**Background**

A large maker of garden machines wants a robotic lawn mower to sell under its own name. It is for private lawns of coarse grass that is kept long, in warm regions. We supply it complete under a contract whose price is reopened every year. Owners see a premium product, but the cost of every part will be argued over. The volume is 20,000 a year.

**Goals**

- Mow unattended, guided by satellite positioning and by guide wires already laid. Notice obstacles ahead before touching them.
- Cut a strip at least 210 mm wide. The cutting height is set remotely and covers at least 60 to 80 mm.
- Travel at 0.5 m/s or more on the level, and climb a 40% slope.
- Run 3.3 hours on a charge, at a mean draw of 38 W.
- Sense a collision from any side and a lift at either end. A manual stop is reached from above. The blades stand still within 2 s of a stop or a lift.
- Let the owner change blades with hand tools.

**Constraints**

- At most 850 mm long, 680 mm wide, 400 mm high and 18 kg.
- Energy comes from the customer's lithium-ion pack: 18 V, 5 Ah, 56 x 140 x 62 mm, 620 g. The number of packs is open.
- It charges in the customer's existing dock, which gives 21 V at up to 7 A. Two sprung contacts press inward on the nose, on faces 87 mm apart and about 243 mm above the ground.
- It lives outdoors in sun, rain and wet clippings, to IP44.
- One hand carries it, with 310 N on the hold. Any other edge that invites a hand bears 155 N. The stop control bears 150 N, and any cover that opens bears 50 N at its free edge.
- It must pass IEC 60335-2-107.

## Design

**What the brief asks in numbers**

The mass comes to 15.7 kg, or 154 N. A 40% slope (21.8 degrees) pulls back with 57 N, and rolling on grass at 7% adds 10 N. With a wheel radius of 127 mm that is 67 x 0.127 = 8.5 Nm, or 4.3 Nm a wheel. At the full 18 kg it would be 4.9 Nm.

**Design decisions**

1. **Two driven rear wheels, two free casters.** The speed difference of the rear wheels steers, so the mower turns on the spot. Four driven wheels would climb better, but two more drive units of 850 g bring the mass to 17.4 kg and double the number of wheel drives to buy. The cutter sits between axle and casters, 235 mm ahead of the axle. A caster swings 81 mm about its stem, 210 mm from the spindle. That leaves 9 mm to a blade circle of 120 mm radius, and about 4 mm to the guard over the blades at the lowest cut, so the cutter can hardly grow.

2. **Wheel drives.** Each wheel has a 42 mm brushless motor with a 49:1 planetary gearbox: 4.5 Nm rated, 9 Nm peak, 49 rpm.
   - Climbing takes 4.3 Nm x 5.1 rad/s = 22 W at the wheel, from a 35 W unit.
   - A 6801 bearing in the mount carries the 12 mm shaft. With 310 N on one wheel, the flatted 10 mm end sees 310 x 23 / 85 = 84 MPa.
   - A steel hub spreads the torque into the plastic wheel.

3. **Three small pivoting blades.** A rigid bar keeps its full edge on a stone or a foot; a pivoting blade of 35 x 18 x 0.6 mm swings back.
   - At 2,300 rpm and 0.65 m/s each blade cuts 5.7 mm ahead of the last, and 15.7 mm of it stands out beyond the disc, so no strip is left.
   - Each blade pulls on its M4 shoulder screw with about 15 N.
   - The motor drives the disc directly. Its rated 0.15 Nm is 36 W of a 50 W unit.
   - A free-turning skid plate under the disc slides over the grass. Under heavy load it lands on a ring below the disc, clear of the blade screws.

4. **Cutting height by screw.** A hand dial fails the remote setting. Here the blade motor hangs in a cup on two 8 mm rods, and an M8 screw moves it 20 mm each way.
   - The moving unit, taken as 2 kg, hangs 75 mm ahead of the rods. With bushes 30 mm apart the side force is (20 x 75 + 42 x 17) / 30 = 74 N. At a friction of 0.15, lifting takes 20 + 0.3 x 74 = 42 N.
   - The gear motor's 0.3 Nm becomes 0.2 Nm at the screw. At the same friction, thread and collar leave about 200 / 1.6 = 125 N.
   - The thread rises 3 degrees, against a friction angle of 8.5, so it holds without current.

5. **A shell that floats.** Switch strips along a fixed body sense only where they lie, and miss a lift. The shell therefore rides on four posts with bending springs.
   - It shifts 10 mm any way and rises 6 mm. Hall sensors in the chassis read magnets through its wall.
   - The shift takes an estimated 55 N, and the wheels push with 2 x 4.5 / 0.127 = 71 N.
   - Beyond the float, rings on the shell meet pegs on the chassis.

6. **One sealed chassis in two halves.** Separate sealed boxes would each need plugs and a gasket.
   - A 5 mm foam cord in a 3.6 mm deep groove is squeezed by 28% under 14 screws.
   - A rolling rubber bellows seals the moving cup.
   - The shell's leads enter by M12 sockets, three in the front wall out of the blades' reach and one under the hatch.
   - A pocket under the tail of the lower half, 100 x 28 mm and 34 mm deep, is the carrying hold, so the mower's weight need not hang on the shell's snap sockets.

7. **Two packs.** One holds 90 Wh and lasts 90 / 38 = 2.4 h. Two hold 180 Wh, so 3.3 h uses 70% of it. They lie low between the wheel motors, where their weight loads the driven wheels.

8. **Stop button and hatch.** The red button turns 6 degrees, opens the stop switch and frees the hatch, which a torsion spring throws open over the keypad. A reed switch keeps the stop circuit open until the hatch is shut. While that circuit is open, the relay cuts the motors, and they are braked by shorting without the controller. The relay still needs a holding contact, which the model lacks, to keep it off until a restart is keyed in and the hatch then shut; without it, a hatch stuck by dirt lets the motors run again as the button is let go. Both switches ride on the shell with the button, so its float does not change their stroke.

9. **Dock and senses.** Two bronze strips on the nose face outward, 87 mm apart. Two ultrasonic sensors look ahead, and the antenna sits under the raised top. Coils to read the guide wires are not designed yet.

**How the pieces are made**

- Shell, covers and chassis: injection-moulded ASA, which stands sun. Walls are 2.5 to 4 mm, with draft. Thermoforming the shell would leave its many screw bosses to be glued on.
- Motor mounts, cup, tower, disc and hinge arms: moulded PA6-GF30 for stiffness. The bearing seats of the motor mounts and the skid hub are bored afterwards, to a closer fit than glass-filled nylon holds from the mould.
- Plungers, bushes and gears: moulded acetal, which runs dry.
- Bumper, bellows, boots and key mat: compression-moulded EPDM.
- Wheels: PP cores, crowned so that the overmoulded TPE tyre stays on.
- Wheel hubs: sintered stainless. Caster rods: bent from 8 mm stainless wire, cold drawn to a yield of at least 350 MPa. Collars: turned. Lift screw: cold headed, thread rolled.
- Blades: stamped, hardened, and ground on both edges, since the disc turns either way. Skid plate: stamped aluminium. Disc hub: turned aluminium.
- Bought: motors, packs, bearings, seals, sensors, switches, connectors, antenna and receiver.

**Order of assembly and service**

1. Fit vent, main switch, sockets, casters and wheel drives to the lower chassis.
2. Build cup, blade motor, tower, screw and bellows on the bench, and screw the unit in.
3. Fit the three upright boards, then tray, packs and lid. The blade and height motor leads run on the right; those to the front and height boards run on the left.
4. Equip the upper chassis with keypad, sensors, antenna and posts.
5. Lay the cord, plug the single lead between the halves, and close the 14 screws. The lead's loop lets the upper half be laid aside in service.
6. Fit the disc hub and the guard, then the disc with its blades, the skid plate and the wheels.
7. Snap the finished shell onto its posts and screw on its four plugs.

The owner reaches the slotted blade screws through three holes in the skid plate. The shell pulls off by the rear spoiler once its plugs are undone and the catches that its sockets still need are opened, one rear corner first: each socket lets go at about 100 N, and both rear ones together would take more than the spoiler's 155 N.

**Check against the brief**

- Size: met, 749 x 602 x 356 mm. Mass: met, 15.7 kg.
- Cutting width: met, 2 x (93 + 26.7) = 239 mm. Height: met, 51 to 91 mm. At the top the guard clears the chassis by 2.8 mm.
- Speed: met, 0.65 m/s.
- Slope: to be tested. It takes 4.3 of the rated 4.5 Nm if rolling on grass costs 7%; at 10% nothing is left but the short-time peak of 9 Nm. Grip on wet grass is open too. If the torque falls short, the gearbox must be slower: the 0.5 m/s asked for leaves room for 49 x 0.65 / 0.5 = 63.7:1.
- Run time: met if the mean draw stays at 38 W, which is to be tested.
- Coarse grass in warm regions: open. Whether the blade motor's rated 0.15 Nm cuts such grass is to be tested, and how hot packs and motors get in the sealed chassis in full sun has to be worked out.
- Dock: contact faces met, 87 mm apart and 239 to 247.5 mm above the ground. They ride on the floating shell, so the dock's springs must follow it; to be tested.
- Obstacles ahead and satellite guidance: to be tested. Guidance by wires: missed, as the coils to read them are not designed. The nose needs a pair, placed after a test of how far the blade motor disturbs them.
- Collision and lift sensing: to be tested. A lift by the carrying hold is missed, as the shell rises with the chassis and no post moves. The pocket needs a plate that the gripping hand presses, to stop the blades. How its stroke is read through the sealed wall, and what force tells a hand from packed grass, has to be worked out. The model below still lacks this plate, the socket catches, the guide-wire coils and the relay's holding contact, and its release waits for all four.
- Manual stop reached from above: met, by a button of 128 x 45 mm in the top.
- Blade stop in 2 s: to be tested. The braked disc's time constant is estimated at 0.25 s.
- Blade change with hand tools: met, as the slotted 10.5 mm heads pass the 14 mm holes.
- IP44 and IEC 60335-2-107: to be tested. Blade tips lie some 165 mm inside the skirt when the shell is pushed fully to one side.
- Carrying hold at 310 N, spoiler at 155 N in its middle, stop button at 150 N, hatch at 50 N: to be tested. Spoiler at 155 N on one end: missed, as one socket lets go at about 100 N and the mower can drop. The sockets need catches that are opened by hand before the shell comes off; how a hand reaches them under the fitted shell has to be worked out. Whether the bending springs then stay on their spigots under the same pull is to be tested.
- Cost: not costed. Parts and moulds have to be priced for 20,000 a year before release.

Weak spots:

- With the whole weight on one caster, the bent rod sees 155 x 43 / 50 = 133 MPa. A drop that doubles this to 266 MPa passes the yield of soft stainless, so the wire is cold drawn to at least 350 MPa.
- The hatch spring gives about 0.93 Nm against 0.73 Nm of weight, which dirt in the hinge could use up. The stop circuit then closes again as the button is let go, and until the relay has its holding contact, nothing keeps the motors off.

design.py (build123d, millimetres) builds the pieces and their assembly, and ends with product, the parts list, where each made piece names the folder of its shop programs. Its other words: bodies: what moves as one, the first standing still; joins: how the copies of a body hold; joints: a tree, each at 0 in the pose drawn; stops: copies that meet at the end of a range; loops: pins that close a linkage; couples: gears, screws, belts and cables; followers: pushed along until they touch; rolls: how it runs on the floor; springs: their two ends; cables: drawn only; order: each copy with the way it comes from, and how far; show: about six seconds of the product at work; along: threaded on before the wire is fixed; slings: cloth or cord fast to two bodies; yearly: how many are made in a year; spec: the ratings, loads, sizes and flows of such a product; drives: what moves each axis. Part 1 of 4:

FILE: design.py
"""Robotic lawn mower. The nose points to -y, +x is its left; the origin lies on the floor under the rear axle."""

import functools
import math

from build123d import *


# ---------------------------------------------------------------- mouldings and screws
DRAFT = 1
WALL, PLAY, LAYER = 2.8, 0.2, 2.5  # shell and top cover; gap under a cover; the smaller covers
TUB_WALL, LID_WALL, RIB = 4, 3.6, 1.8
SEAM, LAND = 1.2, 6
FAR = 700  # a cut runs this far to be clear of the product
# Thread-forming screws: pilot hole, clearance hole, boss
BIG, MID, SMALL = (3.8, 5.2, 10), (3.3, 4.6, 8.6), (2.3, 3.3, 6)  # 4.8, 4.2 and 2.9 mm
BOARD, GRIP = 1.6, 0.08  # a circuit board; the interference of a press fit in plastic

# ---------------------------------------------------------------- axes
AXLE_Z, WHEEL_X, WHEEL_WIDTH = 127, 220, 38  # WHEEL_X: the inner face
CASTER_X, CASTER_Y, TRAIL, CASTER_R, CASTER_WIDTH = 157, -375, 30, 50, 46
DISC_Y, CUT_HEIGHT, LIFT = -235, 71, 20  # the cutting height runs from 51 to 91
BLADE_CIRCLE = 93  # with the blades flung out it cuts a circle of 240
HINGE_Y, HINGE_Z, HATCH_OPEN = -312, 282, 80
STOP_Y, STOP_Z, STOP_TRAVEL = 16, 310, 6  # the button's pivot lies well ahead of its face
FLOAT, SHELL_RISE = 10, 6

# ---------------------------------------------------------------- the skin
# Stations round the left half, nose to tail: (how far the station is blended in %, its points from the skirt up).
# Lines: skirt, belt, valley, crest, shoulder, seam, bevel, bonnet, scoop, foot of the top, edge of the top.
SKIN = [
    (50, [(0, -549, 84), (0, -547, 120), (0, -543, 137), (0, -539, 164), (0, -530, 204), (0, -521, 243), (0, -470, 250), (0, -402, 252), (0, -375, 259), (0, -353, 265), (0, -272, 326)]),
    (25, [(38, -548, 84), (38, -546, 120), (37, -542, 137), (34, -538, 164), (30, -529, 204), (26, -520, 242), (30, -468, 249), (42, -400, 250), (42, -374, 258), (39, -352, 265), (32, -271, 326)]),
    (35, [(62, -545, 84), (60, -543, 121), (55, -537, 138), (46, -523, 160), (42, -505, 178), (40, -485, 196), (46, -442, 223), (59, -398, 246), (71, -370, 256), (68, -349, 265), (55, -267, 325)]),
    (25, [(100, -536, 84), (97, -532, 143), (93, -523, 158), (92, -513, 168), (91, -502, 177), (89, -486, 186), (85, -473, 203), (88, -385, 248), (85, -349, 260), (78, -330, 268), (61, -251, 328)]),
    (50, [(164, -513, 84), (161, -508, 143), (154, -496, 159), (151, -486, 169), (148, -476, 178), (143, -462, 186), (137, -449, 204), (124, -352, 250), (95, -310, 264), (86, -295, 274), (68, -229, 331)]),
    (50, [(229, -476, 84), (225, -470, 143), (213, -458, 159), (207, -449, 170), (202, -440, 179), (194, -428, 187), (186, -416, 206), (150, -325, 255), (105, -275, 268), (92, -262, 283), (73, -207, 334)]),
    (50, [(274, -430, 84), (267, -425, 143), (246, -418, 160), (237, -413, 173), (229, -408, 184), (218, -403, 193), (207, -397, 208), (166, -298, 262), (112, -247, 271), (101, -234, 291), (81, -185, 337)]),
    (50, [(290, -345, 84), (283, -345, 146), (262, -345, 166), (249, -342, 190), (239, -340, 204), (226, -339, 212), (215, -337, 229), (174, -265, 272), (118, -222, 274), (108, -208, 296), (89, -162, 340)]),
    (30, [(298, -268, 84), (291, -262, 151), (266, -268, 176), (250, -274, 208), (241, -279, 225), (230, -281, 234), (220, -279, 250), (175, -232, 281), (123, -204, 276), (113, -190, 299), (96, -139, 342)]),
    (22, [(301, -140, 84), (294, -178, 157), (279, -190, 192), (262, -183, 238), (207, -203, 269), (190, -205, 278), (181, -202, 286), (170, -194, 287), (128, -186, 278), (118, -168, 301), (102, -114, 344)]),
    (40, [(287, -88, 158), (284, -118, 196), (274, -146, 232), (261, -148, 259), (203, -137, 295), (186, -135, 299), (176, -134, 301), (160, -132, 304), (143, -128, 307), (126, -120, 309), (107, -89, 346)]),
    (25, [(283, -34, 236), (280, -48, 252), (272, -60, 280), (261, -69, 306), (208, -70, 326), (186, -70, 316), (170, -70, 309), (156, -70, 310), (144, -70, 311), (132, -68, 312), (112, -50, 348)]),
    (50, [(283, 35, 252), (278, 33, 266), (270, 29, 290), (261, 24, 312), (212, 18, 341), (186, 16, 321), (169, 15, 305), (157, 13, 308), (147, 12, 310), (137, 10, 311), (118, 10, 349)]),
    (25, [(280, 121, 266), (275, 116, 277), (268, 106, 296), (258, 90, 314), (212, 78, 335), (187, 78, 318), (170, 78, 303), (159, 80, 306), (150, 83, 308), (140, 86, 309), (122, 72, 346)]),
    (35, [(268, 135, 267), (263, 131, 278), (255, 121, 295), (244, 106, 311), (208, 102, 323), (187, 104, 313), (170, 106, 302), (158, 109, 304), (147, 112, 306), (137, 114, 308), (119, 99, 340)]),
    (50, [(195, 153, 266), (194, 150, 277), (190, 145, 289), (184, 140, 297), (174, 135, 301), (162, 131, 303), (148, 128, 304), (136, 125, 306), (124, 122, 307), (112, 118, 309), (98, 102, 340)]),
    (50, [(110, 162, 268), (110, 159, 279), (108, 155, 289), (106, 150, 297), (102, 144, 303), (97, 138, 306), (91, 133, 307), (84, 128, 308), (76, 124, 309), (68, 119, 310), (58, 103, 340)]),
    (50, [(0, 165, 268), (0, 162, 279), (0, 158, 289), (0, 153, 297), (0, 147, 303), (0, 141, 306), (0, 135, 307), (0, 130, 308), (0, 125, 309), (0, 120, 310), (0, 104, 340)]),
]
SKIN_BLENDS = (6, 16, 35, 25, 35, 25, 20, 50, 25, 15, 7)  # of each line, in %
SKIN_HEM, SKIN_DRAFT, CROWN = 45, 0.02, (0, -15, 353)
SPINE = (-330, 0)  # the skirt leans in toward this stretch of the centre line
CROWN_RINGS = ((0.6, 0.3), (0.25, 0), (0.1, 0))  # share of the way from the crown to the edge of the top, and of its drop
# Stations of the rear panel, centre to wing. Lines: hem, waist, shoulder, hollow, step, neck, top.
PANEL = [
    (50, [(0, 175, 60), (0, 194, 110), (0, 195, 168), (0, 191, 200), (0, 183, 232), (0, 178, 248), (0, 163, 286)]),
    (15, [(42, 174, 60), (44, 194, 110), (46, 195, 168), (55, 189, 200), (65, 181, 232), (70, 176, 248), (76, 161, 286)]),
    (15, [(62, 174, 60), (62, 194, 110), (60, 194, 168), (70, 171, 200), (78, 170, 232), (82, 164, 248), (88, 158, 286)]),
    (35, [(146, 167, 60), (152, 188, 110), (152, 187, 168), (149, 165, 200), (148, 164, 232), (146, 157, 248), (142, 152, 286)]),
    (45, [(184, 152, 60), (192, 168, 110), (192, 167, 168), (184, 153, 200), (183, 152, 232), (181, 147, 248), (176, 143, 286)]),
    (0, [(198, 100, 60), (202, 100, 110), (202, 100, 168), (200, 96, 200), (199, 92, 232), (198, 90, 248), (196, 86, 286)]),
]
PANEL_BLENDS = (0, 10, 14, 15, 20, 20, 0)

# Seams and openings. Plans are the left half, (x, y, corner radius); side lines are (y, z, corner radius).
SKIRT_Z, TAIL_Z = 66, 250
ARCH = [(-FAR, SKIRT_Z), (-77, SKIRT_Z, 14), (-13, 224, 34), (140, TAIL_Z), (FAR, TAIL_Z)]
TAIL_NOTCH = [(164, TAIL_Z - 1), (128, 278, 10)]  # (x, z)
OPENING = [(52, -343, 15), (80, -285), (100, -222), (112, -170), (128, -125), (141, -70), (145, 10), (146, 108, 20), (100, 122)]
COVER = [(59, -397, 8), (82, -485, 7), (141, -460, 250), (219, -407, 30), (230, -338, 200), (234, -281, 20), (191, -206, 30), (187, -170), (183, -116, 3), (128, -124)]
DECK = [(128, -122), (181, -114, 3), (169, -70, 80), (165, 15), (164, 118, 25), (124, 153, 20), (60, 157)]
COVER_PARTING = 150
HATCH_SEAM = [(-330, 307), (-136, 338, 10), (-124, 317, 3), (200, 317)]
HATCH_REACH = 150  # half the width within which that seam runs
BUMPER_TOP = [(57, 121, 10), (92, 157, 14), (FAR, 159)]  # (x, z)
BUMPER_END = [(-363, 0), (-365, 84), (-382, 145, 6), (-420, 164)]
BUMPER_SWELL = (0.8, 5.5, 3.2, 2.4, 2.4)  # its thickness on the hem, skirt, belt, valley and crest lines
BUMPER_PADS = [[(96, 90), (134, 90), (132, 117, 3), (112, 117, 8)], [(139, 88), (176, 88), (174, 118, 3), (141, 118, 3)], [(182, 88), (212, 88), (210, 118, 3), (184, 118, 3)]]
BUMPER_PEGS, PEG_D, PEG_BARB = [(30, 92), (130, 132), (130, 78), (222, 105)], 6, 7.6  # (x, z)
BADGE = [(21, 169, 4), (20, 236, 2)]  # (x, z): the recess for the maker's badge
BADGE_DEPTH = 1.4
# Shallow recesses: plan, the heights between which it lies, depth, and the lines and stations of the skin that it crosses
NOSE_CHANNEL = ([(19, -530), (19, -448, 6)], (235, 260), 1, (7, 16), (-3, 4))
SCOOP_WEDGE = ([(112, -186, 2), (93, -252, 200), (75, -358, 0.6), (97, -304, 200), (132, -209), (132, -186)], (250, 320), 0.8, (14, 23), (3, 21))
HATCH_PANEL = ([(46, -256, 4), (50, -198, 18)], (320, 355), 0.6, (21, 26), (-16, 17))
FENDER_DENT = ([(172, -22, 3), (184, -8, 8), (192, 48, 8), (188, 60, 6), (173, 70, 4)], (295, 335), 0.8, (9, 16), (18, 28))
PANEL_EDGE = [(114, 0), (114, 78), (128, 90), (128, 176), (138, 180, 2), (136, 200, 2), (122, 203), (108, 235), (100, 300)]
PANEL_LABEL = (86, 136, 155, 193.2)  # half width, bottom, top, floor
PANEL_TABS, PANEL_TAB_Z, PANEL_SCREW = [(25, 145), (78, 145)], 273, (2.8, 3.9, 7)
STAY, STAY_HALF, STAY_T, STAY_DEEP = (150, 140, 228), 10, 1.6, 28  # the shell steadies the rear panel lower down
COVER_SCREWS, DECK_SCREWS, HANDLE_SCREWS = [(196, -268), (150, -400), (96, -420)], [(157, -85), (156, -15)], [(90, 134), (40, 134)]
WELL_DEPTH, WELL_D, WELL_FLOOR = 15, 10.6, 2.6  # the shell's wells for the bosses of the covers
# The rear handle is a closed spoiler, whose lip serves to pull the shell off its posts. The mower is carried by the grip under the chassis.
HANDLE_PLAN, HANDLE_LEAN = [(126, 80), (126, 130), (91, 172)], 25
HANDLE_SIDE = [(123.5, 280), (125, 320, 3), (139, 319, 8), (156, 305, 3), (156.6, 280)]
HANDLE_SOLE = 298.5  # its lip ends in a land, short of the deck's slope

# Headlights: each lies along its own axis s, with d pointing out of the bonnet
LAMP_AT, LAMP_TURN = (144, -465), 29
LAMP_HALF, LAMP_SAG, LAMP_FRONT, LAMP_FACE, LAMP_BACK = 58, 4.5, 3, -9, -16
LAMP_BASE, LAMP_LEDGE, LAMP_TOP = 174, 181, 190.5
LAMP_REAR, LAMP_FLOOR, LAMP_SCREWS, LAMP_GROMMET = -25, 154, (35, -31), -8  # the sealed housing behind the slot
LAMP_BOARD, LAMP_BOARD_D, LAMP_LED_Z = (108, 31.8), -17.5, 185  # it stands upright, so that its LEDs face forward
# Ultrasonic pods
POD = [(128, -202, 2), (166, -202, 2), (168, -170, 40), (160, -138, 5), (142, -138, 5), (127, -170, 40)]
POD_FRONT = [(120, 250), (175, 250), (175, 284), (157, 309, 4), (137, 309, 4), (120, 285)]
POD_SIDE = [(-194.5, 250), (-130, 250), (-130, 304), (-175, 310, 100), (-193.5, 310)]
POD_BASE, POD_WALL, POD_SCREWS = 264, 2, [(177, -186), (176, -160)]
EYE, EYE_D = (147, 293), 16  # (x, z)
BEZEL, BEZEL_DEEP, BEZEL_FLOOR = [(18, -21, 1), (18, 3, 3), (9, 15.5, 3)], 8, 2  # about the eye
# Charging contacts
FIN_Y, FIN_ROOT, FIN_TIP, FIN_Z, FIN_TOP = (-510, -444), 23, 43, 237, (244, 250.5)
FIN_SCREW, STRIP_T, STRIP_Y, STRIP_Z, STRIP_HIGH, STRIP_TAB = (11, -470), 0.5, (-502, -447), (239, 243.5), 4, 10
FIN_STAY = (11, -452)  # a second screw keeps the fin from turning
# Each strip ends in a 4.8 x 0.5 tab to DIN 46244, so that no plastic carries the contact pressure
SPADE, RECEPTACLE = (4.8, 9), (2, 7.5, 9.5, 4.2)  # width, length; gap to the tab's root, length of the sleeve, length and diameter of the crimp

# Hatch hinge and stop button
ARM_X, ARM_T, ARM_WIDE, ARM_RADII, ARM_LEG = 30, 4, 15, (44, 53), -34.2
ARM_FOOT_Z, ARM_SCREWS = 317, (-252, -176)
PIN_D, LUG_X, STRAP_SCREW, STRAP_T = 4, (32.3, 42), (38, -302), 4
ARM_PAD, HINGE_RIB = (27, -297, -290), 1.5  # the pad on which an open arm stops: its inner, front and rear edge
BRACE_Y, BRACE_END, BRACE_Z = -292.5, (88, -264), 290  # a brace from that pad to the side of the raised top
LUG_BRACE_X = 65  # the brace from the pin's lug ends short of the shell's opening
HATCH_RIB, HATCH_RIB_Z, HATCH_RIB_Y, HATCH_RIB_SLOPE = 1.2, 319, -160, 11  # thickness, lower edge, start and slope of its taper
# The torsion spring that throws the hatch open: 0.93 Nm when shut, against 0.73 of weight, and 0.15 at the stop
HATCH_SPRING = {"wire": 2.2, "radius": 5.6, "pitch": 2.35, "coils": 11, "leg": 28, "hook": 9, "bend": 4.5, "preload": 95}
HATCH_SLEEVE, BONNET_SLOPE = (8, 4.2, 33), 37
BUTTON = [(64, 48, 3), (64, 66, 10), (48, 93, 5)]
BUTTON_Z, BUTTON_PAD, BUTTON_TOP, BUTTON_WINDOW = 305, 59.8, (356, 351), [(66, 43.5, 4), (66, 69, 10), (50, 99, 6)]
BUTTON_TOE = -2  # ahead of the pivot, its arms rest on the tray
# The latch holds on faces that lie square to the line from the button's pivot; the catch's ramp pushes the tongue along its way
LATCH_Z, LATCH_TIP, LATCH_CATCH, LATCH_HALF, LATCH_SLOPE, LATCH_RAMP, LATCH_PLAY = 344, 44.6, 2, 12, 42, 60, 0.4
TRAY_Z, TRAY_SCREWS, TRAY_LUG_X = 293, [(155, 22), (70, 131)], 57
STOP_SPRING, SPRING_SEATS = (20, 60), (313, 338)
# Both switches of the stop circuit ride on the shell with the button and the hatch, wherever the shell floats
STOP_SWITCH, SWITCH_Z, SWITCH_HIGH, SWITCH_STROKE, SWITCH_FREE = (0, 68), 318, 20, 5.5, 0.8
HATCH_MAGNET, HATCH_SWITCH_Z = (-100, 22.5, 316), 300
FRONT_MAGNET, REAR_MAGNET, MAGNET_SIZE = (72, -368, 187), (0, 22, 284), (10, 5)  # by these two, a collision and its direction are read
# Past its float, rings on the shell meet pegs on the chassis: place, diameter and top of the peg, rim of the ring
NOSE_BUFFER, TAIL_BUFFER = ((0, -378), 18, 240, 230), ((45, 52), 10, 293, 282.5)

# ---------------------------------------------------------------- chassis
TUB = [(100, -432), (116, -366), (194, -324), (198, -250), (148, -216), (148, -90), (190, -58), (190, 88), (132, 143)]
TUB_R, TUB_DRAFT = 18, 2
RIM_Z, RIM_OUT, RIM_HIGH, CORD, GROOVE = 165, 9, 6.5, 5, (6.4, 3.6)
FLOOR_Z, BAY_Z, BAY_RAMP = 113, 82, (-95, -80)  # undersides over the disc and under the batteries
FLOOR_RIBS = [(0, -345, 150, -345), (40, -300, 150, -300), (128, -218, 128, -345), (94, -170, 148, -170), (100, -170, 100, -100), (50, -345, 50, -375)]
LUGS, LUG_OUT = [(-1, 0.75), (0, 0.68), (2, 0.5), (3, 0.62), (5, 0.5), (7, 0.45), (8, 0.25)], 15  # edge of the tub, share of it
LUG_HOLE = 6.4  # the screws leave room for the halves to shrink unequally
DOWEL_LUGS, DOWEL, DOWEL_SLOT = [(4, 0.5)], (5, 6), 2  # amidships, one pin in a hole and one in a slot locate the halves
CARRY_GRIP, CARRY_DEEP = (-50, 50, 98, 126), 34  # a pocket for four fingers under the tail
WING = [(94, -412), (186, -408, 20), (188, -332)]
CASTER_BOSS_Z = 121
BUSH, BUSH_SEAT, BUSH_BOSS = (16, 2, 7), 12, 17  # flange, its thickness, length in the boss
BUSH_RING, CAP_RING, SPIGOT_RING = 0.15, 0.35, 0.25  # rings that snap into a groove, and lock a press fit
DECK_Z, HOUSE_Z = 182, 278
ROOF_Z = HOUSE_Z - LID_WALL
HOUSE_FOOT = [(88, -330), (122, -215), (134, -70), (134, 138)]
HOUSE_TOP = [(52, -229), (74, -185), (92, -70), (98, 124)]
POSTS = [(160, -287, DECK_Z), (158, 70, 228)]  # x, y, seat
POST_BALL, POST_FLEX, POST_WELL, POST_SCREW, BALL_D, SOCKET_SCREW = 60, 28, 20, 20, 11, 16
SOCKET_FLANGE = (-1.7, 2)  # from the ball's centre
POST_SEAL, POST_SEAL_GROOVE = (24, 1.5), (2.1, 1.15)  # an O-ring under each cap keeps rain out of the blind well
VENT, MAIN_SWITCH = (78, 106), (112, 80)
GROMMET_BORES, LEAD_D = 2.2, 3  # a grommet takes two leads, so far from its middle
# The shell's leads plug into sealed M12 sockets: three in the front wall, out of the blades' reach, and one under the hatch
LAMP_PORT_X, PORT_Z, STOP_PORT, PORT_HOLE = 72, 137, (-72, -30), 12.4
PACK, PACK_Y, PACK_X, PACK_SCREWS = (56, 140, 62), 20, 29.5, [(72, -42), (72, 82)]
PACK_Z, LATTICE, PAD = BAY_Z + TUB_WALL + 2.5, 18, (100, 20, 3)
PADS = [(0, PACK_Y + s * 52) for s in (-1, 1)]
PACK_LID_Z = PACK_Z + PACK[2] + 2  # the foam pads are squeezed by a third
# Upright boards: middle of the lower edge, turn, length, height, height of the shoulders
UPRIGHT = {"main": ((0, 120, BAY_Z + TUB_WALL), 0, 228, 128, 74), "height": ((78, -235, FLOOR_Z + TUB_WALL), 90, 80, 92, 40),
           "front": ((0, -388, FLOOR_Z + TUB_WALL), 180, 110, 50, 30)}
SHOULDER, CLIP_OUT, BOARD_PROPS = 8, 7, (19, 38.5, 62.5, 83.5)
KEYPAD_Z, KEYPAD_Y, KEYPAD_HALF, KEYPAD_SCREWS = 266, (-150, 12), 58, [(52, -144), (52, -70), (52, 6)]
DISPLAY, DISPLAY_Y = (62, 40), -118
KEY_PITCH, KEY = (16, 14), (12, 9)
KEYS = [(KEY_PITCH[0] * i, -76 + KEY_PITCH[1] * j) for j, row in enumerate([(-2, -1, 0, 1, 2), (-2, 0, 2), (-1, 0, 1), (-1, 0, 1), (-1, 0, 1), (0,)]) for i in row]
# The middle of each socket on its board; a third number is the side, if that is the back
SOCKETS = {
    "main": {"left wheel": (88, 67), "right wheel": (-88, 67), "height motor": (-74, 118), "blade motor": (-50, 118), "right pack": (-10, 118), "left pack": (10, 118),
             "main switch": (28, 118), "charge": (50, 118), "height board": (73, 118), "front board": (94, 118), "keypad": (91, 106)},
    "height": {"main": (-10, 30)}, "front": {"main": (0, 42), "left lamp": (-26, 42), "right lamp": (26, 42)},
    "keypad": {"main": (0, -13, -1), "front left lift": (51, -128, -1), "front right lift": (-51, -128, -1), "rear left lift": (51, -8, -1), "rear right lift": (-51, -8, -1),
               "front collision": (51, -86, -1), "rear collision": (-51, -23, -1), "receiver": (51, -54, -1), "stop": (-51, -53, -1)},
    "lamp": {"left": (27, 15), "right": (-27, 15)},
}
SOCKET_HIGH = 7
ANTENNA_Y, RECEIVER, RECEIVER_SCREW, HALL_ARM = -192, (58, 62), 30, 19

# ---------------------------------------------------------------- wheel drives
MOUNT_X, MOUNT_T, MOUNT_SCREWS, MOTOR_HOLE = 199, 4, (32, 22), 50
GASKET_GAP, SCREW_SEAL = 1.6, (6.5, 0.8)  # the room for the gasket, and for a 4 x 1 O-ring
GEARMOTOR_D, GEARBOX_LONG, MOTOR_LONG, GEARBOX_PCD, WHEEL_RATIO = 42, 46, 68, 35, 49
WHEEL_SEAT, SKID_SEAT = (21 - GRIP, 6), (19 - GRIP, 5)  # bored for a 6801 and a 6800 bearing: across, deep
SHAFT_D, HUB_BORE, HUB_FLAT, HUB_HEX = 12, 10, 4, 22
# A wheel's own z runs outward from its inner face
TYRE_R, CORE_R, FACE_R, TREAD_LUGS = 122, 114, 102, 18
TAB, TAB_PROUD = (83, 12, 27), 0.8  # the tyre's three tabs: inner radius, half width there and at the face's rim
CORE_TOP, CORE_WEB, CORE_RIBS, FACE_SEAT, CAP_TOP = 34, 27, 9, 32, 42
WINDOW = [(44, 0, 2.5), (72, -18, 2), (72, 18, 2)]
SCOOP = [(33, 0, 4), (97, -33, 4), (97, 33, 4)]
CAP_R, CAP_LOBE = 37, 47
HUB_Z, HUB_WASHER = (-4, -1, 15), (30, 1.5)
ROD_D, ROD_BEND, ROD_OVER, ROD_SIDE, STEM_TOP, AXLE_END = 8, 10, 104, 32, 174, -20
CASTER_BEARING, CASTER_CAP, CAP_RING_DEEP = 9, 28, 4

# ---------------------------------------------------------------- cutting and height unit
TURRET_R, TOWER_Z, TOWER_TOP = 63.5, 143, 226
TOWER_SCREWS = [(56, -291), (-56, -291), (-48, -102), (69, -138)]
GUIDES, GUIDE_D, CAP_SCREW, LIFT_Y, LIFT_PITCH = (36, -160), 8, (52, -134), -143, 1.25
MODULE, SCREW_TEETH, MOTOR_TEETH, GEAR_Z, GEAR_WIDE = 1.5, 28, 42, 131, 8
GEAR_BEARING = 45  # the height motor stands at this angle from the lift screw
GEAR_CENTRES = MODULE * (SCREW_TEETH + MOTOR_TEETH) / 2
LIFT_MOTOR = (GEAR_CENTRES * math.cos(math.radians(GEAR_BEARING)), LIFT_Y + GEAR_CENTRES * math.sin(math.radians(GEAR_BEARING)))
LIFT_MOTOR_PCD = 31
LIFT_SCREW = {"tail": 129, "journal": 141, "collar": (146, 149), "thread": 152, "top": 210}
CUP_R, CUP_Z, SLIDER_Z, SLIDER_TOP, HEIGHT_MAGNET = 46, 92, 174, 204, (70, 26, 180)
BLADE_MOTOR, BLADE_MOTOR_PCD, SPINDLE_D = (62, 68), 38, 8
MOTOR_SEAL, MOTOR_SEAL_GROOVE = (50, 1.5), (2.1, 1.15)
BELLOWS_T, CUFF_GAP, CUFF = 1.8, 1.4, 6  # both cuffs are squeezed by 22%
GUARD_R, GUARD_Z, GUARD_SCREWS = 126, 87.5, 36.5
DISC_R, DISC_Z, DISC_T, DISC_SCREWS = 104, 72, 3, 16
DISC_HUB = {"end": 58.2, "shoulder": 63, "flange": (75, 81), "top": 90, "bore": 78, "set screw": 85}
SKID_R, SKID_T, SKID_SCREWS, SKID_ACCESS = 106, 2, 20, 14
RUB_RING = (62, 0.8)  # a loaded skid plate lands on this ring under the disc, clear of the blade screws: radius, gap
BLADE, BLADE_HOLE, BLADE_EYE, BLADE_BEVEL = (35, 18, 0.6), 6.4, 8.3, 20
BLADE_SCREW = {"head": (10.5, 2.8), "shoulder": (6, 1.3), "thread": (4, 7), "slot": (1.2, 1.3)}


# ---------------------------------------------------------------- sketches and moulded features
ADD, CUT, KEEP = Mode.ADD, Mode.SUBTRACT, Mode.INTERSECT
FRONT = Plane.XZ  # (x, z); its levels run toward the nose
SIDE = Plane.YZ  # (y, z); its levels run to the left
STAND = (Align.CENTER, Align.CENTER, Align.MIN)


def both(half):
    """A whole outline from its left half."""
    return [*half, *((-p[0], *p[1:]) for p in reversed(half) if p[0])]


def pair(places):
    """Each place and its mirror image."""
    return [(side * p[0], *p[1:]) for p in places for side in (1, -1)]


def polar(radius, angle):
    return radius * math.cos(math.radians(angle)), radius * math.sin(math.radians(angle))


def ring_of(radius, count, start=0):
    return [polar(radius, start + 360 * k / count) for k in range(count)]


def rect(x0, x1, y0, y1):
    return [(x0, y0), (x1, y0), (x1, y1), (x0, y1)]


def outline(points, radius=0, grow=0, plane=Plane.XY):
    """A sketch of straights and corner radii, grown outward by grow. A point's third number is its own radius."""
    area = sum(a[0] * b[1] - a[1] * b[0] for a, b in zip(points, [*points[1:], points[0]]))
    points, ends = list(points if area > 0 else reversed(points)), []
    for before, point, after in zip([points[-1], *points], points, [*points[1:], points[0]]):
        here = Vector(point[:2])
        come, go = (here - Vector(before[:2])).normalized(), (Vector(after[:2]) - here).normalized()
        turn = math.atan2(come.cross(go).Z, come.dot(go))
        out = Vector(come.Y + go.Y, -come.X - go.X).normalized()
        here += out * grow / math.cos(turn / 2)
        r = point[2] if len(point) > 2 else radius
        if r and abs(turn) > 1e-3:
            r = max(r + grow * math.copysign(1, turn), 0.3)
            reach = r * math.tan(abs(turn) / 2)
            ends.append((here - come * reach, here - out * math.copysign(r / math.cos(turn / 2) - r, turn), here + go * reach))
        else:
            ends.append((here,))
    with BuildSketch() as sketch:
        with BuildLine():
            for corner, following in zip(ends, [*ends[1:], ends[0]]):
                if len(corner) == 3:
                    ThreePointArc(*corner)
                Line(corner[-1], following[0])
        make_face()
    return plane * sketch.face()


def drafted(points, start, end, radius=0, grow=0, draft=DRAFT, plane=Plane.XY):
    """An outline extruded from level start to level end, narrowing on its way by the draft."""
    first = outline(points, radius, grow, plane.offset(start))
    if not draft:
        return Solid.extrude(first, plane.z_dir * (end - start))
    last = outline(points, radius, grow - abs(end - start) * math.tan(math.radians(draft)), plane.offset(end))
    return Solid.make_loft([first.outer_wire(), last.outer_wire()], ruled=True)


def profile(points, radius=0):
    """A half section (r, z) to revolve about z."""
    return outline(points, radius, plane=Plane.XZ)


def ribbon(line, thick, radius):
    """The outline of a wall of even thickness along a line with rounded bends. A point's third number is its own radius."""
    sides = ([], [])
    for k, point in enumerate(line):
        here, r = Vector(point[:2]), point[2] if len(point) > 2 else radius
        ways = [(Vector(b[:2]) - Vector(a[:2])).normalized() for a, b in zip(line[max(k - 1, 0):k + 1], line[max(k, 1):k + 2])]
        come, go = ways[0], ways[-1]
        turn = math.atan2(come.cross(go).Z, come.dot(go))
        out = Vector(come.Y + go.Y, -come.X - go.X).normalized() * (thick / 2 / math.cos(turn / 2))
        for side, sign in zip(sides, (1, -1)):
            side.append((*tuple(here + out * sign)[:2], r + sign * math.copysign(thick / 2, turn) if abs(turn) > 1e-3 else 0))
    return sides[0] + sides[1][::-1]


def bead(r, z, out, way=1):
    """The points of a low ring on a round face of radius r, in the order in which z rises (way 1) or falls."""
    return [(r, z - way * 0.7), (r + out, z - way * 0.2), (r + out, z + way * 0.2), (r, z + way * 0.7)]


def peg(x, y, root, tip, d, draft=DRAFT, plane=Plane.XY):
    """A round post from root to tip, d across at its tip."""
    long = abs(tip - root)
    base = Plane(plane.from_local_coords((x, y, root)), plane.x_dir, plane.z_dir * math.copysign(1, tip - root))
    if not draft:
        return Solid.make_cylinder(d / 2, long, base)
    return Solid.make_cone(d / 2 + long * math.tan(math.radians(draft)), d / 2, long, base)


def hole(x, y, start, end, d, plane=Plane.XY):
    return peg(x, y, start, end, d, 0, plane)


def pilot(x, y, mouth, floor, screw, plane=Plane.XY):
    """The cored hole for a thread-forming screw, with its lead-in."""
    r, way = screw[0] / 2, math.copysign(1, floor - mouth)
    section = profile([(0, mouth), (r + 0.5, mouth), (r, mouth + way * 0.5), (r - abs(floor - mouth) * math.tan(math.radians(0.5)), floor), (0, floor)])
    return plane * Solid.revolve(section, 360, Axis.Z).translate((x, y, 0))


def seat_for(x, y, mouth, floor, d):
    """A cored seat for a rod: a lead-in, a taper, then a land without draft."""
    r, way = d / 2, math.copysign(1, floor - mouth)
    land = floor - way * min(LAND, abs(floor - mouth) - 1)
    slack = abs(land - mouth) * math.tan(math.radians(DRAFT))
    section = profile([(0, mouth), (r + slack + 0.5, mouth), (r + slack, mouth + way * 0.5), (r, land), (r, floor), (0, floor)])
    return Solid.revolve(section, 360, Axis.Z).translate((x, y, 0))


def insert_seat(x, y, mouth, floor, d):
    """A tapered hole, into which a heat-set insert melts."""
    return pilot(x, y, mouth, floor, (d,))


def rib(a, b, root, tip, thick=RIB, draft=0.5):
    """A rib from a to b in plan, thick at its tip."""
    along = (Vector(b) - Vector(a)).normalized()
    across = Vector(-along.Y, along.X) * thick / 2
    corners = [tuple(p)[:2] for p in (Vector(a) - across, Vector(b) - across, Vector(b) + across, Vector(a) + across)]
    return drafted(corners, tip, root, draft=-draft)


def pillar(x, y, floor, top, screw, thick):
    """A screw boss on a floor thick: (its body, its holes). A tall one is cored from below."""
    if top - floor <= 30:
        return peg(x, y, floor - 1, top, screw[2]), [pilot(x, y, top, floor + 0.3, screw)]
    return peg(x, y, floor - 1, top, screw[2] + 1), [pilot(x, y, top, top - 14, screw), peg(x, y, floor - thick - 1, top - 16.5, screw[2] - 3.6)]


def mirrored(solids):
    """These features and their mirror images."""
    return [s for solid in solids for s in (solid, solid.mirror(Plane.YZ))]


# ---------------------------------------------------------------- sculpted surfaces
def spans(blends, closed):
    """The stretches of a row of corners, each as the weights of its three poles: a blend at each corner, a straight between."""
    n, share, out = len(blends), [b / 100 for b in blends], []
    for i in range(n):
        last, nxt = (i - 1) % n, (i + 1) % n
        if closed or 0 < i < n - 1:
            out.append(({i: 1 - share[i], last: share[i]}, {i: 1}, {i: 1 - share[i], nxt: share[i]}))
        if (closed or i < n - 1) and share[i] + share[nxt] < 1:
            out.append(tuple({i: 1 - t, nxt: t} for t in (share[i], (share[i] + 1 - share[nxt]) / 2, 1 - share[nxt])))
    return out


class Net:
    """A smooth surface over a net of lines and stations, and the walls that lie on or under it."""

    def __init__(self, stations, line_blends, station_blends, closed):
        self.points, self.closed = stations, closed
        self.up, self.round = spans(line_blends, False), spans(station_blends, closed)
        self.normals = [[self.mitre(i, j) for j in range(len(stations[0]))] for i in range(len(stations))]

    def mitre(self, i, j):
        """How far a corner moves when the facets round it move out by one."""
        n, here = len(self.points), self.points[i][j]
        along = [(self.points[(i + s) % n][j] - here) * s for s in (-1, 1) if self.closed or 0 <= i + s < n]
        rise = [(self.points[i][j + s] - here) * s for s in (-1, 1) if 0 <= j + s < len(self.points[i])]
        facets = [a.cross(r).normalized() for a in along for r in rise]
        move = sum(facets, Vector()).normalized()
        for _ in range(6):
            move += sum((f * (1 - f.dot(move)) for f in facets), Vector()) / len(facets)
        return move

    def poles(self, out, lines, stations):
        """The poles of each patch, so far out from the surface; out may vary with station and line."""
        far = out if callable(out) else lambda i, j: out
        net = [[tuple(p + self.normals[i][j] * far(i, j)) for j, p in enumerate(ps)] for i, ps in enumerate(self.points)]
        pole = lambda u, v: tuple(sum(a * b * net[i][j][k] for i, a in u.items() for j, b in v.items()) for k in range(3))
        rounds = self.round if stations is None else [self.round[k] for k in range(*stations)]
        return [[[[pole(u, v) for v in up] for u in span] for span in rounds] for up in self.up[slice(*lines)]]

    def between(self, inner, outer, lines=(0, None), stations=None, shut=False):
        """The solid wall between two offsets of a part of the surface; shut closes it over the crown."""
        a, b = self.poles(outer, lines, stations), self.poles(inner, lines, stations)
        patches = [p for sheet in (a, b) for row in sheet for p in row]
        patches += [[[p[k][end], q[k][end]] for k in range(3)] for end in ((0,) if shut else (0, -1)) for p, q in zip(a[end], b[end])]
        if stations or not self.closed:
            patches += [[p[end][end], q[end][end]] for end in (0, -1) for p, q in zip(a, b)]
        lids = [Face(Wire([Edge.make_bezier(*(row[-1] for row in p)) for p in sheet[-1]])) for sheet in (a, b) if shut]
        return sewn([*(Face.make_bezier_surface(p) for p in patches), *lids])

    def under(self, out, way, level, lines=(0, None), stations=None):
        """The solid between a part of the surface and a plane square to axis way (0, 1, 2) at level."""
        a = self.poles(out, lines, stations)
        foot = lambda p: tuple(level if k == way else v for k, v in enumerate(p))
        rims = [[[p[k][end] for k in range(3)] for p in a[end]] for end in (0, -1)]
        rims = rims if self.closed and not stations else [sum(rims, []) + [row[end][end] for end in (0, -1) for row in a]]
        faces = [Face.make_bezier_surface(p) for row in a for p in row]
        for rim in rims:
            flat = max(p[way] for c in rim for p in c) - min(p[way] for c in rim for p in c) < 1e-6
            faces += [] if flat else [Face.make_bezier_surface([c, [foot(p) for p in c]]) for c in rim]
            faces.append(Face(Wire([Edge.make_bezier(*(c if flat else map(foot, c))) for c in rim])))
        return sewn(faces)

    @functools.cached_property
    def patches(self):
        return [p for row in self.poles(0, (0, None), None) for p in row]

    def at(self, a, b, way=2, sign=1):
        """The tangent plane where a line along axis way, through (a, b) on the other two axes, leaves the surface."""
        i, j = (k for k in range(3) if k != way)
        line = Axis(tuple({i: a, j: b}.get(k, 0) for k in range(3)), tuple(float(k == way) for k in range(3)))
        spread = lambda patch, k: [p[k] for row in patch for p in row]
        near = [p for p in self.patches if min(spread(p, i)) <= a <= max(spread(p, i)) and min(spread(p, j)) <= b <= max(spread(p, j))]
        hits = [hit for p in near for hit in Face.make_bezier_surface(p).find_intersection_points(line)]
        point, normal = max(hits, key=lambda hit: sign * tuple(hit[0])[way])
        return Plane(point, z_dir=normal * math.copysign(1, sign * tuple(normal)[way]))


def sewn(faces):
    return Solid(Shell(faces))


def both_sides(stations, closed):
    """The stations of the left half and their mirror images, with their blends."""
    right = [(b, [Vector(-p.X, p.Y, p.Z) for p in ps]) for b, ps in stations]
    whole = stations + right[-2:0:-1] if closed else stations[:0:-1] + right
    return [ps for _, ps in whole], [b for b, _ in whole]


@functools.cache
def skin():
    stations, crown = [], Vector(CROWN)
    for blend, points in SKIN:
        points = [Vector(p) for p in points]
        skirt, edge = points[0], points[-1] - crown
        lean = Vector(skirt.X, skirt.Y - min(max(skirt.Y, SPINE[0]), SPINE[1])).normalized() * SKIN_DRAFT
        hem = skirt + (lean - Vector(0, 0, 1)) * (skirt.Z - SKIN_HEM)
        stations.append((blend, [hem, *points, *(crown + Vector(edge.X * f, edge.Y * f, edge.Z * drop) for f, drop in CROWN_RINGS)]))
    points, blends = both_sides(stations, True)
    return Net(points, (0, *SKIN_BLENDS, 50, 50, 0), blends, True)


@functools.cache
def panel_skin():
    points, blends = both_sides([(b, [Vector(p) for p in ps]) for b, ps in PANEL], False)
    return Net(points, PANEL_BLENDS, blends, False)


@functools.cache
def on_skin(x, y):
    return skin().at(x, y)


def hung(x, y, tip, d, out):
    """A boss that hangs from the skin's layer at out, down to tip."""
    plane = on_skin(x, y)
    return peg(x, y, plane.origin.Z + 25, tip, d, 0.5).split(plane.offset(out), Keep.BOTTOM)


def hung_boss(x, y, tip, screw, inner, thick):
    """A screw boss under the wall that lies from inner to inner + thick; its hole is cored up to the wall."""
    return hung(x, y, tip, screw[2], inner + thick / 2).cut(pilot(x, y, tip, on_skin(x, y).origin.Z + 10, screw))


def well_floor(x, y):
    return round(on_skin(x, y).origin.Z - WELL_DEPTH)


# ---------------------------------------------------------------- shell and covers
# Each gives its features as the mould forms them: "below" and "above" are cut from those sides,
# "inside" stands on the inner face, and "sides" are cut by slides.
def lamp_plane(side=1):
    """A headlight's own frame: x is s, y is -d."""
    return Plane((side * LAMP_AT[0], LAMP_AT[1], 0), (*polar(1, side * LAMP_TURN), 0), (0, 0, 1))


def lamp_band(front, back):
    """The plan of a headlight between two curves."""
    bow = (LAMP_HALF ** 2 / LAMP_SAG) / 2.6
    return [(-LAMP_HALF, LAMP_SAG - front, 2), (0, -front - 1, bow * 0.6), (LAMP_HALF, LAMP_SAG - front, 2), (LAMP_HALF, LAMP_SAG - back, 2), (0, -back - 1, bow * 0.6), (-LAMP_HALF, LAMP_SAG - back, 2)]


def lamp_plan(front):
    """The plan of the lamp itself, whose back is straight."""
    return [*lamp_band(front, LAMP_BACK)[:3], (LAMP_HALF, -LAMP_REAR, 2), (-LAMP_HALF, -LAMP_REAR, 2)]


def lamp_screws():
    return [tuple(lamp_plane().from_local_coords((s * LAMP_SCREWS[0], -LAMP_SCREWS[1], 0)))[:2] for s in (1, -1)]


def socket_screws(post):
    return [(post[0], post[1] + s * SOCKET_SCREW) for s in (1, -1)]


def socket_z(post):
    return post[2] + POST_BALL + SOCKET_FLANGE[1]


def pod_window():
    return drafted(POD, POD_BASE, 330, grow=0.4, draft=-0.5)


def over_seam(gap, reach=HATCH_REACH):
    """All above the hatch's seam."""
    return drafted([*HATCH_SEAM, (HATCH_SEAM[-1][0], 400), (HATCH_SEAM[0][0], 400)], -reach, reach, grow=gap, draft=0, plane=SIDE)


def beyond(plan, level):
    """All round a cover's plan, which holds at that level."""
    return drafted(rect(-FAR, FAR, -FAR, FAR), COVER_PARTING, 420, draft=0).cut(drafted(both(plan), COVER_PARTING, 420, grow=(level - COVER_PARTING) * 0.0105, draft=0.6))


def recess(sizes, face, whole=False):
    """A shallow recess in the face that lies so far out from the skin; a whole one is given by its left half."""
    plan, (low, high), depth, lines, stations = sizes
    return skin().between(face - depth, face + 1, lines, stations) & drafted(both(plan) if whole else plan, low, high, draft=-DRAFT)


def magnet_boss(place, inner, thick):
    """It hangs from the wall that lies from inner to inner + thick, with a magnet's seat in its tip."""
    (x, y, z), (d, high) = place, MAGNET_SIZE
    core = peg(x, y, z + high - 1, on_skin(x, y).origin.Z + 10, d - 2.2, 0.5)
    return hung(x, y, z, d + 3, inner + thick / 2).cut(seat_for(x, y, z, z + high, d + 0.1), core)


def buffer_bore(buffer, top):
    """The room that a buffer's peg has in its ring."""
    place, d, _, rim = buffer
    return peg(*place, rim, top, d + 2 * FLOAT + 0.5, 0.5)


def panel_stay():
    """A channel that hangs from the shell, with a slot for a screw into the rear panel."""
    (x, y, z), half, t, r = STAY, STAY_HALF, STAY_T, PANEL_SCREW[1] / 2
    plan = both([(half - t, y - t), (half - t, y - STAY_DEEP), (half, y - STAY_DEEP), (half, y)])
    side = drafted([(y + 5, z - 8), (y - 8, z - 8), (y - STAY_DEEP, 310), (y + 5, 310)], 0, FAR, draft=0, plane=SIDE)
    slot = drafted([(x - r - 0.2, z - 9), (x + r + 0.2, z - 9), (x + r, z + r, r - 0.1), (x - r, z + r, r - 0.1)], 5 - y, -5 - y, draft=0, plane=FRONT)
    channel = drafted([(x + u, v) for u, v in plan], z - 8, 310, draft=-0.5) & side
    return channel.cut(slot) & skin().under(-WALL / 2, 2, z - 20, (2, 19), (24, 35))


def built(wall, features):
    with BuildPart() as piece:
        add(wall)
        for group, mode in (("below", CUT), ("inside", ADD), ("above", CUT)):
            if features.get(group):
                add([*features[group], *(features.get("sides", ()) if group == "above" else ())], mode=mode)
    return piece.part


@functools.cache
def shell_features():
    wells = [*COVER_SCREWS, *DECK_SCREWS, *HANDLE_SCREWS]
    bosses = [*((p, socket_z(post), MID) for post in POSTS for p in socket_screws(post)), *((p, LAMP_BASE, MID) for p in lamp_screws()),
              *((p, POD_BASE + 2.5, MID) for p in POD_SCREWS), *((p, TRAY_Z, MID) for p in TRAY_SCREWS), *((p, PANEL_TAB_Z, PANEL_SCREW) for p in PANEL_TABS),
              *((p, FIN_Z + STRIP_T + 2, SMALL) for p in (FIN_SCREW, FIN_STAY))]
    badge = skin().at(0, (BADGE[0][1] + BADGE[1][1]) / 2, 1, -1)
    place, d, _, rim = NOSE_BUFFER
    ring = hung(*place, rim, d + 2 * FLOAT + 5, -WALL / 2).cut(buffer_bore(NOSE_BUFFER, 275))
    return {
        "below": [drafted([*ARCH, (FAR, 0), (-FAR, 0)], -FAR, FAR, draft=0, plane=SIDE), drafted(both(TAIL_NOTCH), -110, -FAR, draft=0, plane=FRONT)],
        "above": [drafted(both(OPENING), 245, 420, draft=-0.5), recess(NOSE_CHANNEL, 0, True), *mirrored([
            recess(FENDER_DENT, 0),
            drafted(lamp_band(LAMP_FRONT, LAMP_BACK), LAMP_BASE - 4, 230, grow=0.3, draft=-0.5, plane=lamp_plane()),
            pod_window(),
            drafted(rect(FIN_ROOT, FIN_TIP + 8, *FIN_Y), FIN_Z, 270, grow=0.3, draft=-DRAFT),
            *(peg(*p, 345, well_floor(*p), WELL_D).fuse(hole(*p, well_floor(*p) - WELL_FLOOR - 1, well_floor(*p), MID[1])) for p in wells)])],
        "inside": [ring, magnet_boss(FRONT_MAGNET, -WALL, WALL),
                   *mirrored([panel_stay(), *(hung_boss(*p, tip, screw, -WALL, WALL) for p, tip, screw in bosses),
                              *(hung(*p, well_floor(*p) - WELL_FLOOR, WELL_D + 4.4, -WALL / 2) for p in wells)])],
        "sides": [drafted(both(BADGE), 500, FAR, draft=0, plane=FRONT).split(badge.offset(-BADGE_DEPTH), Keep.TOP),
                  *(hole(x, z, -on_front(x, z).origin.Y - 9, FAR, PEG_D + 0.2, FRONT) for x, z in pair(BUMPER_PEGS))],
    }


def on_front(x, z):
    return skin().at(x, z, 1, -1)


def make_shell():
    return built(skin().between(-WALL, 0, (0, 21)), shell_features())


def cover_bosses(places):
    return mirrored([hung_boss(*p, well_floor(*p), MID, PLAY, LAYER) for p in places])

@functools.cache
def cover_features():
    """The bonnet, with the front of the raised top and the bearings of the hatch's pin."""
    seat = HINGE_Z - PIN_D / 2
    lug = drafted(rect(*LUG_X, HINGE_Y - 4.5, HINGE_Y + 4.5), seat, 330, draft=-0.5).split(on_skin(STRAP_SCREW[0], HINGE_Y).offset(PLAY + LAYER / 2), Keep.BOTTOM)
    lug = lug.cut(drafted(rect(LUG_X[0] - 2, 40.3, HINGE_Y - 2.1, HINGE_Y + 2.1), seat - 1, seat + PIN_D + 0.1, draft=0.5))
    lug = lug.cut(drafted(rect(LUG_X[0] + 2, LUG_X[1] - 2, HINGE_Y - 1.9, HINGE_Y + 1.9), seat + PIN_D, seat + 11, draft=0.5))
    # a rib each side of an arm backs the edge on which it stops
    outer_x = LUG_X[0] + 1.3
    outer, inner = (rib((x, HINGE_Y + start), (x, HINGE_Y + end), 330, low, HINGE_RIB).split(on_skin(x, HINGE_Y + 10).offset(PLAY + LAYER / 2), Keep.BOTTOM)
                    for x, start, end, low in ((outer_x, 3.5, 23, seat), (ARM_X + ARM_T / 2 - ARM_WIDE - 2, -3, 21, seat + 12)))
    # the open arm lies flat on a pad; two braces carry its load from pad and lug into the side of the raised top
    within = skin().under(PLAY + LAYER / 2, 2, COVER_PARTING, (15, 23), (-10, 11))
    arm = Plane((0, HINGE_Y, HINGE_Z), z_dir=(0, *polar(1, ARM_LEG + HATCH_OPEN + 90))).offset((ARM_RADII[1] - ARM_RADII[0]) / 2)
    stop = drafted(rect(ARM_PAD[0], outer_x, *ARM_PAD[1:]), BRACE_Z, 330, draft=-0.5).split(arm, Keep.TOP)
    braces = [rib((outer_x, BRACE_Y), BRACE_END, 330, BRACE_Z, HINGE_RIB), rib((LUG_X[1] - 1, HINGE_Y), (LUG_BRACE_X, HINGE_Y), 330, HINGE_Z, HINGE_RIB)]
    bearing = lug.fuse(hung_boss(*STRAP_SCREW, seat, MID, PLAY, LAYER), outer, *(solid & within for solid in (stop, *braces)))
    # the fixed leg of the hatch spring bears on a pad
    tip, wire = Vector(0, HINGE_Y, HINGE_Z) + spring_path()[0][0], HATCH_SPRING["wire"]
    leg = Plane(tip, z_dir=(0, *polar(1, BONNET_SLOPE + 90))).offset(wire / 2)
    pad = rib((tip.X - 9, tip.Y + 2), (tip.X + 9, tip.Y + 2), 300, tip.Z - 2, RIB).split(leg, Keep.TOP).split(on_skin(0, tip.Y).offset(PLAY + LAYER / 2), Keep.BOTTOM)
    return {"above": [beyond(COVER, 250), over_seam(0), *mirrored([pod_window(), recess(SCOOP_WEDGE, PLAY + WALL)])],
            "inside": [pad, *cover_bosses(COVER_SCREWS), *mirrored([bearing, inner])]}


def make_top_cover():
    return built(skin().between(PLAY, PLAY + WALL, (7, 23), (-20, 21)), cover_features())


@functools.cache
def deck_features():
    return {"above": [beyond(DECK, 300), over_seam(0), *mirrored([peg(*p, 330, 285, WELL_D) for p in HANDLE_SCREWS])],
            "inside": cover_bosses(DECK_SCREWS)}


def make_rear_deck():
    return built(skin().between(PLAY, PLAY + LAYER, (4, 23), (15, 44)), deck_features())


def latch_z(y):
    """The height of the tongue's underside."""
    return LATCH_Z - (y - LATCH_TIP) * math.tan(math.radians(LATCH_SLOPE))


@functools.cache
def hatch_features():
    front, tip = BUTTON_WINDOW[0][1], LATCH_TIP + LATCH_CATCH
    land = latch_z(tip) - LATCH_PLAY - 0.6
    foot = land - (tip - front - 0.5) * math.tan(math.radians(LATCH_RAMP))
    lip = drafted(rect(-LATCH_HALF, LATCH_HALF, front - 2.2, front + 0.5), foot, 370, draft=-0.5).split(on_skin(0, front).offset(PLAY + LAYER / 2), Keep.BOTTOM)
    catch = drafted([(front - 1, foot), (front + 0.5, foot), (tip, land), (tip, LATCH_Z + 2), (front - 1, LATCH_Z + 2)], 1 - LATCH_HALF, LATCH_HALF - 1, draft=0, plane=SIDE)
    under = drafted(rect(-FAR, FAR, -FAR, FAR), 0, 380, draft=0).cut(over_seam(-SEAM / 2, FAR / 2))
    hold = Plane((0, LATCH_TIP, LATCH_Z - LATCH_PLAY), z_dir=(0, *polar(1, 90 - LATCH_SLOPE)))
    beside = drafted(rect(-LATCH_HALF - 1, LATCH_HALF + 1, front - 4, tip + 1), LATCH_Z + 5, foot - 10, draft=-3).split(hold, Keep.BOTTOM)
    window = drafted(both(BUTTON_WINDOW), foot - 6, 380, grow=-0.2, draft=-DRAFT).cut(beside)
    # a rib ties the bosses of each arm together, and carries on under the top
    (x, first), (_, last) = arm_screws()[:2]
    taper = Plane((0, HATCH_RIB_Y, HATCH_RIB_Z), z_dir=(0, *polar(1, 90 + HATCH_RIB_SLOPE)))
    within = skin().under(PLAY + LAYER / 2, 2, SKIN_HEM, (18, None))
    ribs = [rib((x, a + 3), (x, b - 3), 360, HATCH_RIB_Z, HATCH_RIB).split(taper, Keep.TOP) & within for a, b in ((first, last), (last, front))]
    spine = ribs[0].fuse(ribs[1], *(hung_boss(x, y, ARM_FOOT_Z, MID, PLAY, LAYER) for y in ARM_SCREWS))
    return {"below": [under], "above": [window, recess(HATCH_PANEL, PLAY + LAYER, True)],
            "inside": [lip.fuse(catch), magnet_boss(HATCH_MAGNET, PLAY, LAYER), *mirrored([spine])]}


def arm_screws():
    return [(side * (ARM_X - ARM_T / 2 - 5.5), y) for side in (1, -1) for y in ARM_SCREWS]


def make_hatch():
    return built(skin().between(PLAY, PLAY + LAYER, (18, None), shut=True), hatch_features())


def bumper_swell(station, line):
    """How far the bumper stands off the shell: most at the nose, least at its ends."""
    from_nose = min(station, 2 * (len(SKIN) - 1) - station)
    swell = BUMPER_SWELL[min(line, len(BUMPER_SWELL) - 1)]
    return PLAY + (swell if from_nose < 7 else min(swell, 1.8))


@functools.cache
def bumper_features():
    pads, pegs = [], []
    for pad in BUMPER_PADS:
        x, low, high = (pad[0][0] + pad[1][0]) / 2, pad[0][1], pad[-1][1]
        top, foot = on_front(x, high), on_front(x, low)
        a, b = top.offset(2.4).origin, foot.offset(5.9).origin  # deepest at the top, running out below
        across = Vector(0, 0, 1).cross(top.z_dir)
        floor = Plane(a, z_dir=across.cross(a - b))
        pads.append(drafted(pad, 400, FAR, draft=0, plane=FRONT).split(floor, Keep.TOP))
    for x, z in BUMPER_PEGS:
        face = on_front(x, z)
        wall = (WALL + PEG_BARB / 2 * abs(face.z_dir.X)) / -face.z_dir.Y + 0.2
        r = PEG_D / 2
        stud = Solid.revolve(profile([(0, -8), (r, -8), (r, wall), (PEG_BARB / 2, wall), (PEG_BARB / 2, wall + 0.6), (r - 0.8, wall + 5), (0, wall + 5)]), 360, Axis.Z)
        pegs.append((Plane(face.origin, z_dir=(0, 1, 0)) * stud).split(face.offset(1.4), Keep.BOTTOM))
    band = drafted([*both([(FAR, SKIRT_Z + 1), *reversed(BUMPER_TOP)])], 300, FAR, draft=0, plane=FRONT)
    return {"below": [drafted([*BUMPER_END, (BUMPER_END[-1][0], 300), (0, 300), (0, 0)], -FAR, FAR, draft=0, plane=SIDE)],
            "above": [drafted(rect(-400, 400, 0, 300), 320, FAR - 10, draft=0, plane=FRONT).cut(band), *mirrored(pads)], "inside": mirrored(pegs)}


def make_bumper():
    return built(skin().between(PLAY, bumper_swell, (0, 8), (-11, 12)), bumper_features())


@functools.cache
def panel_features():
    face = drafted(both([(260, SKIRT_Z), (260, TAIL_Z - SEAM), (TAIL_NOTCH[0][0] - SEAM, TAIL_Z - SEAM), (TAIL_NOTCH[1][0], TAIL_NOTCH[1][1] - SEAM, 9)]), -80, -220, grow=0.7, draft=0.5, plane=FRONT)
    within, (x, y, z) = panel_skin().under(-WALL / 2, 1, 70), STAY
    boss = peg(x, z, -175, -y - 0.1, PANEL_SCREW[2], 0.5, FRONT).cut(pilot(x, z, -y - 0.1, -175, PANEL_SCREW, FRONT))
    tabs = [drafted(rect(x - 9, x + 9, PANEL_TAB_Z - 2.6, PANEL_TAB_Z), 7 - y, -190, grow=-0.06, draft=-0.5, plane=FRONT) for x, y in PANEL_TABS]
    half, low, high, floor = PANEL_LABEL
    return {"below": [drafted([*PANEL_EDGE, (0, 300), (0, 0)], -FAR, FAR, draft=0, plane=SIDE)],
            "above": [drafted(rect(-300, 300, 10, 295), -82, -218, draft=0, plane=FRONT).cut(face), drafted(rect(-half, half, low, high), -floor, -218, 2, draft=-DRAFT, plane=FRONT)],
            "inside": mirrored([solid & within for solid in (boss, *tabs)])}


def make_rear_panel():
    with BuildPart() as panel:
        add(built(panel_skin().between(-WALL, 0), panel_features()))
        add([hole(*p, PANEL_TAB_Z - 4, PANEL_TAB_Z + 1, PANEL_SCREW[1]) for p in pair(PANEL_TABS)], mode=CUT)
    return panel.part


@functools.cache
def handle_bodies():
    """The handle's outside and the room in it."""
    reach = HANDLE_PLAN[0][0] + 9
    return [drafted(HANDLE_SIDE, -reach, reach, grow=-wall, draft=0, plane=SIDE) & drafted(both(HANDLE_PLAN), 285, 325, grow=-wall * 1.1, draft=HANDLE_LEAN) for wall in (0, LAYER)]


@functools.cache
def handle_features():
    top = HANDLE_SIDE[2][1]
    bosses = [peg(*p, top - 1.3, well_floor(*p), MID[2]).cut(pilot(*p, well_floor(*p), top, MID)) for p in HANDLE_SCREWS]
    deck = skin().under(3 * PLAY + LAYER, 2, 240, (2, 19), (24, 35))
    sole = drafted(rect(-FAR, FAR, 0, 300), 200, HANDLE_SOLE, draft=0)
    return {"below": [deck, sole], "inside": mirrored(bosses)}


def make_rear_handle():
    outer, room = handle_bodies()
    return built(outer.cut(room), handle_features())


def make_headlight_lens():
    """A cap that is welded all round onto its base."""
    with BuildPart() as lens:
        add(drafted(lamp_plan(LAMP_FRONT), LAMP_BASE, LAMP_LEDGE, grow=-0.1))
        add(drafted(lamp_plan(LAMP_FACE), LAMP_BASE, LAMP_TOP, grow=-0.1))
        add(drafted(lamp_plan(LAMP_FRONT), LAMP_BASE, LAMP_LEDGE - 2, grow=-2), mode=CUT)
        add(drafted(lamp_plan(LAMP_FACE), LAMP_BASE, LAMP_TOP - 2, grow=-2), mode=CUT)
    return lens.part


def make_lamp_base():
    """It shuts the lens from below. Its lip locates the lens, its ribs hold the board, and a grommet takes both leads."""
    plan, floor, front = lamp_plan(LAMP_FRONT), LAMP_FLOOR + LAYER, -LAMP_BOARD_D
    with BuildPart() as base:
        add(drafted(plan, LAMP_BASE, LAMP_FLOOR, grow=-0.6))
        add(drafted(plan, LAMP_BASE, LAMP_BASE + 1.5, grow=-2.1))
        for x, y in pair([(LAMP_SCREWS[0], -LAMP_SCREWS[1])]):
            extrude(outline(rect(x - 6, x + 6, -LAMP_REAR - 2, y + 5), 1, plane=Plane.XY.offset(LAMP_BASE)), -LAYER)
            add(hole(x, y, LAMP_BASE - LAYER, LAMP_BASE, MID[1]), mode=CUT)
        add(drafted(plan, LAMP_BASE + 1.5, floor, grow=-3.1), mode=CUT)
        add(mirrored([rib((LAMP_HALF - 9, front - 1), (LAMP_HALF - 2, front - 1), floor - 1, floor + 12, 1.6),
                      rib((LAMP_HALF - 7, front + BOARD + 0.2), (LAMP_HALF - 7, -LAMP_REAR - 2), floor - 1, floor + 12, 1.6)]))
        add(peg(0, -LAMP_GROMMET, floor - 1, LAMP_FLOOR + TUB_WALL, 14.6))
        add(hole(0, -LAMP_GROMMET, LAMP_FLOOR, LAMP_FLOOR + TUB_WALL, 12), mode=CUT)
    return base.part


def make_lamp_board():
    long, high = LAMP_BOARD
    with BuildPart() as board:
        extrude(outline(rect(-long / 2, long / 2, 0, high), 1), BOARD)
    return board.part


def make_left_pod():
    """The housing of one ultrasonic sensor."""
    body = lambda wall: drafted(POD, POD_BASE, 320, grow=-wall, draft=0.5) & drafted(POD_FRONT, 120, 220, grow=-wall, draft=0, plane=FRONT) & drafted(POD_SIDE, 110, 190, grow=-wall, draft=0, plane=SIDE)
    with BuildPart() as pod:
        add(body(0))
        for x, y in POD_SCREWS:
            extrude(outline(rect(x - 13, x + 5, y - 5, y + 5), 2, plane=Plane.XY.offset(POD_BASE)), 2.5)
            add(hole(x, y, POD_BASE, POD_BASE + 2.5, MID[1]), mode=CUT)
        add(body(POD_WALL), mode=CUT)
        add(pod_eye(), mode=CUT)
    return pod.part


def pod_face(side=1):
    """The pod's front, about its eye."""
    low, high = (Vector(side * EYE[0], *p) for p in (POD_SIDE[0], POD_SIDE[-1]))
    return Plane(low + (high - low) * ((EYE[1] - low.Z) / (high.Z - low.Z)), (1, 0, 0), Vector(1, 0, 0).cross(high - low))


def pod_eye(side=1):
    return hole(side * EYE[0], EYE[1], -POD_SIDE[0][0] - 5, FAR, EYE_D + 0.15, FRONT)


def make_sensor_bezel():
    """A horn in front of the transducer; z = 0 lies on the pod."""
    with BuildPart() as bezel:
        add(drafted(both(BEZEL), 0, BEZEL_DEEP - 0.2, draft=3))
        add(drafted(both(BEZEL), BEZEL_DEEP, BEZEL_FLOOR, grow=-2.2, draft=12), mode=CUT)
        Hole(EYE_D / 2 + 0.05)
    return bezel.part
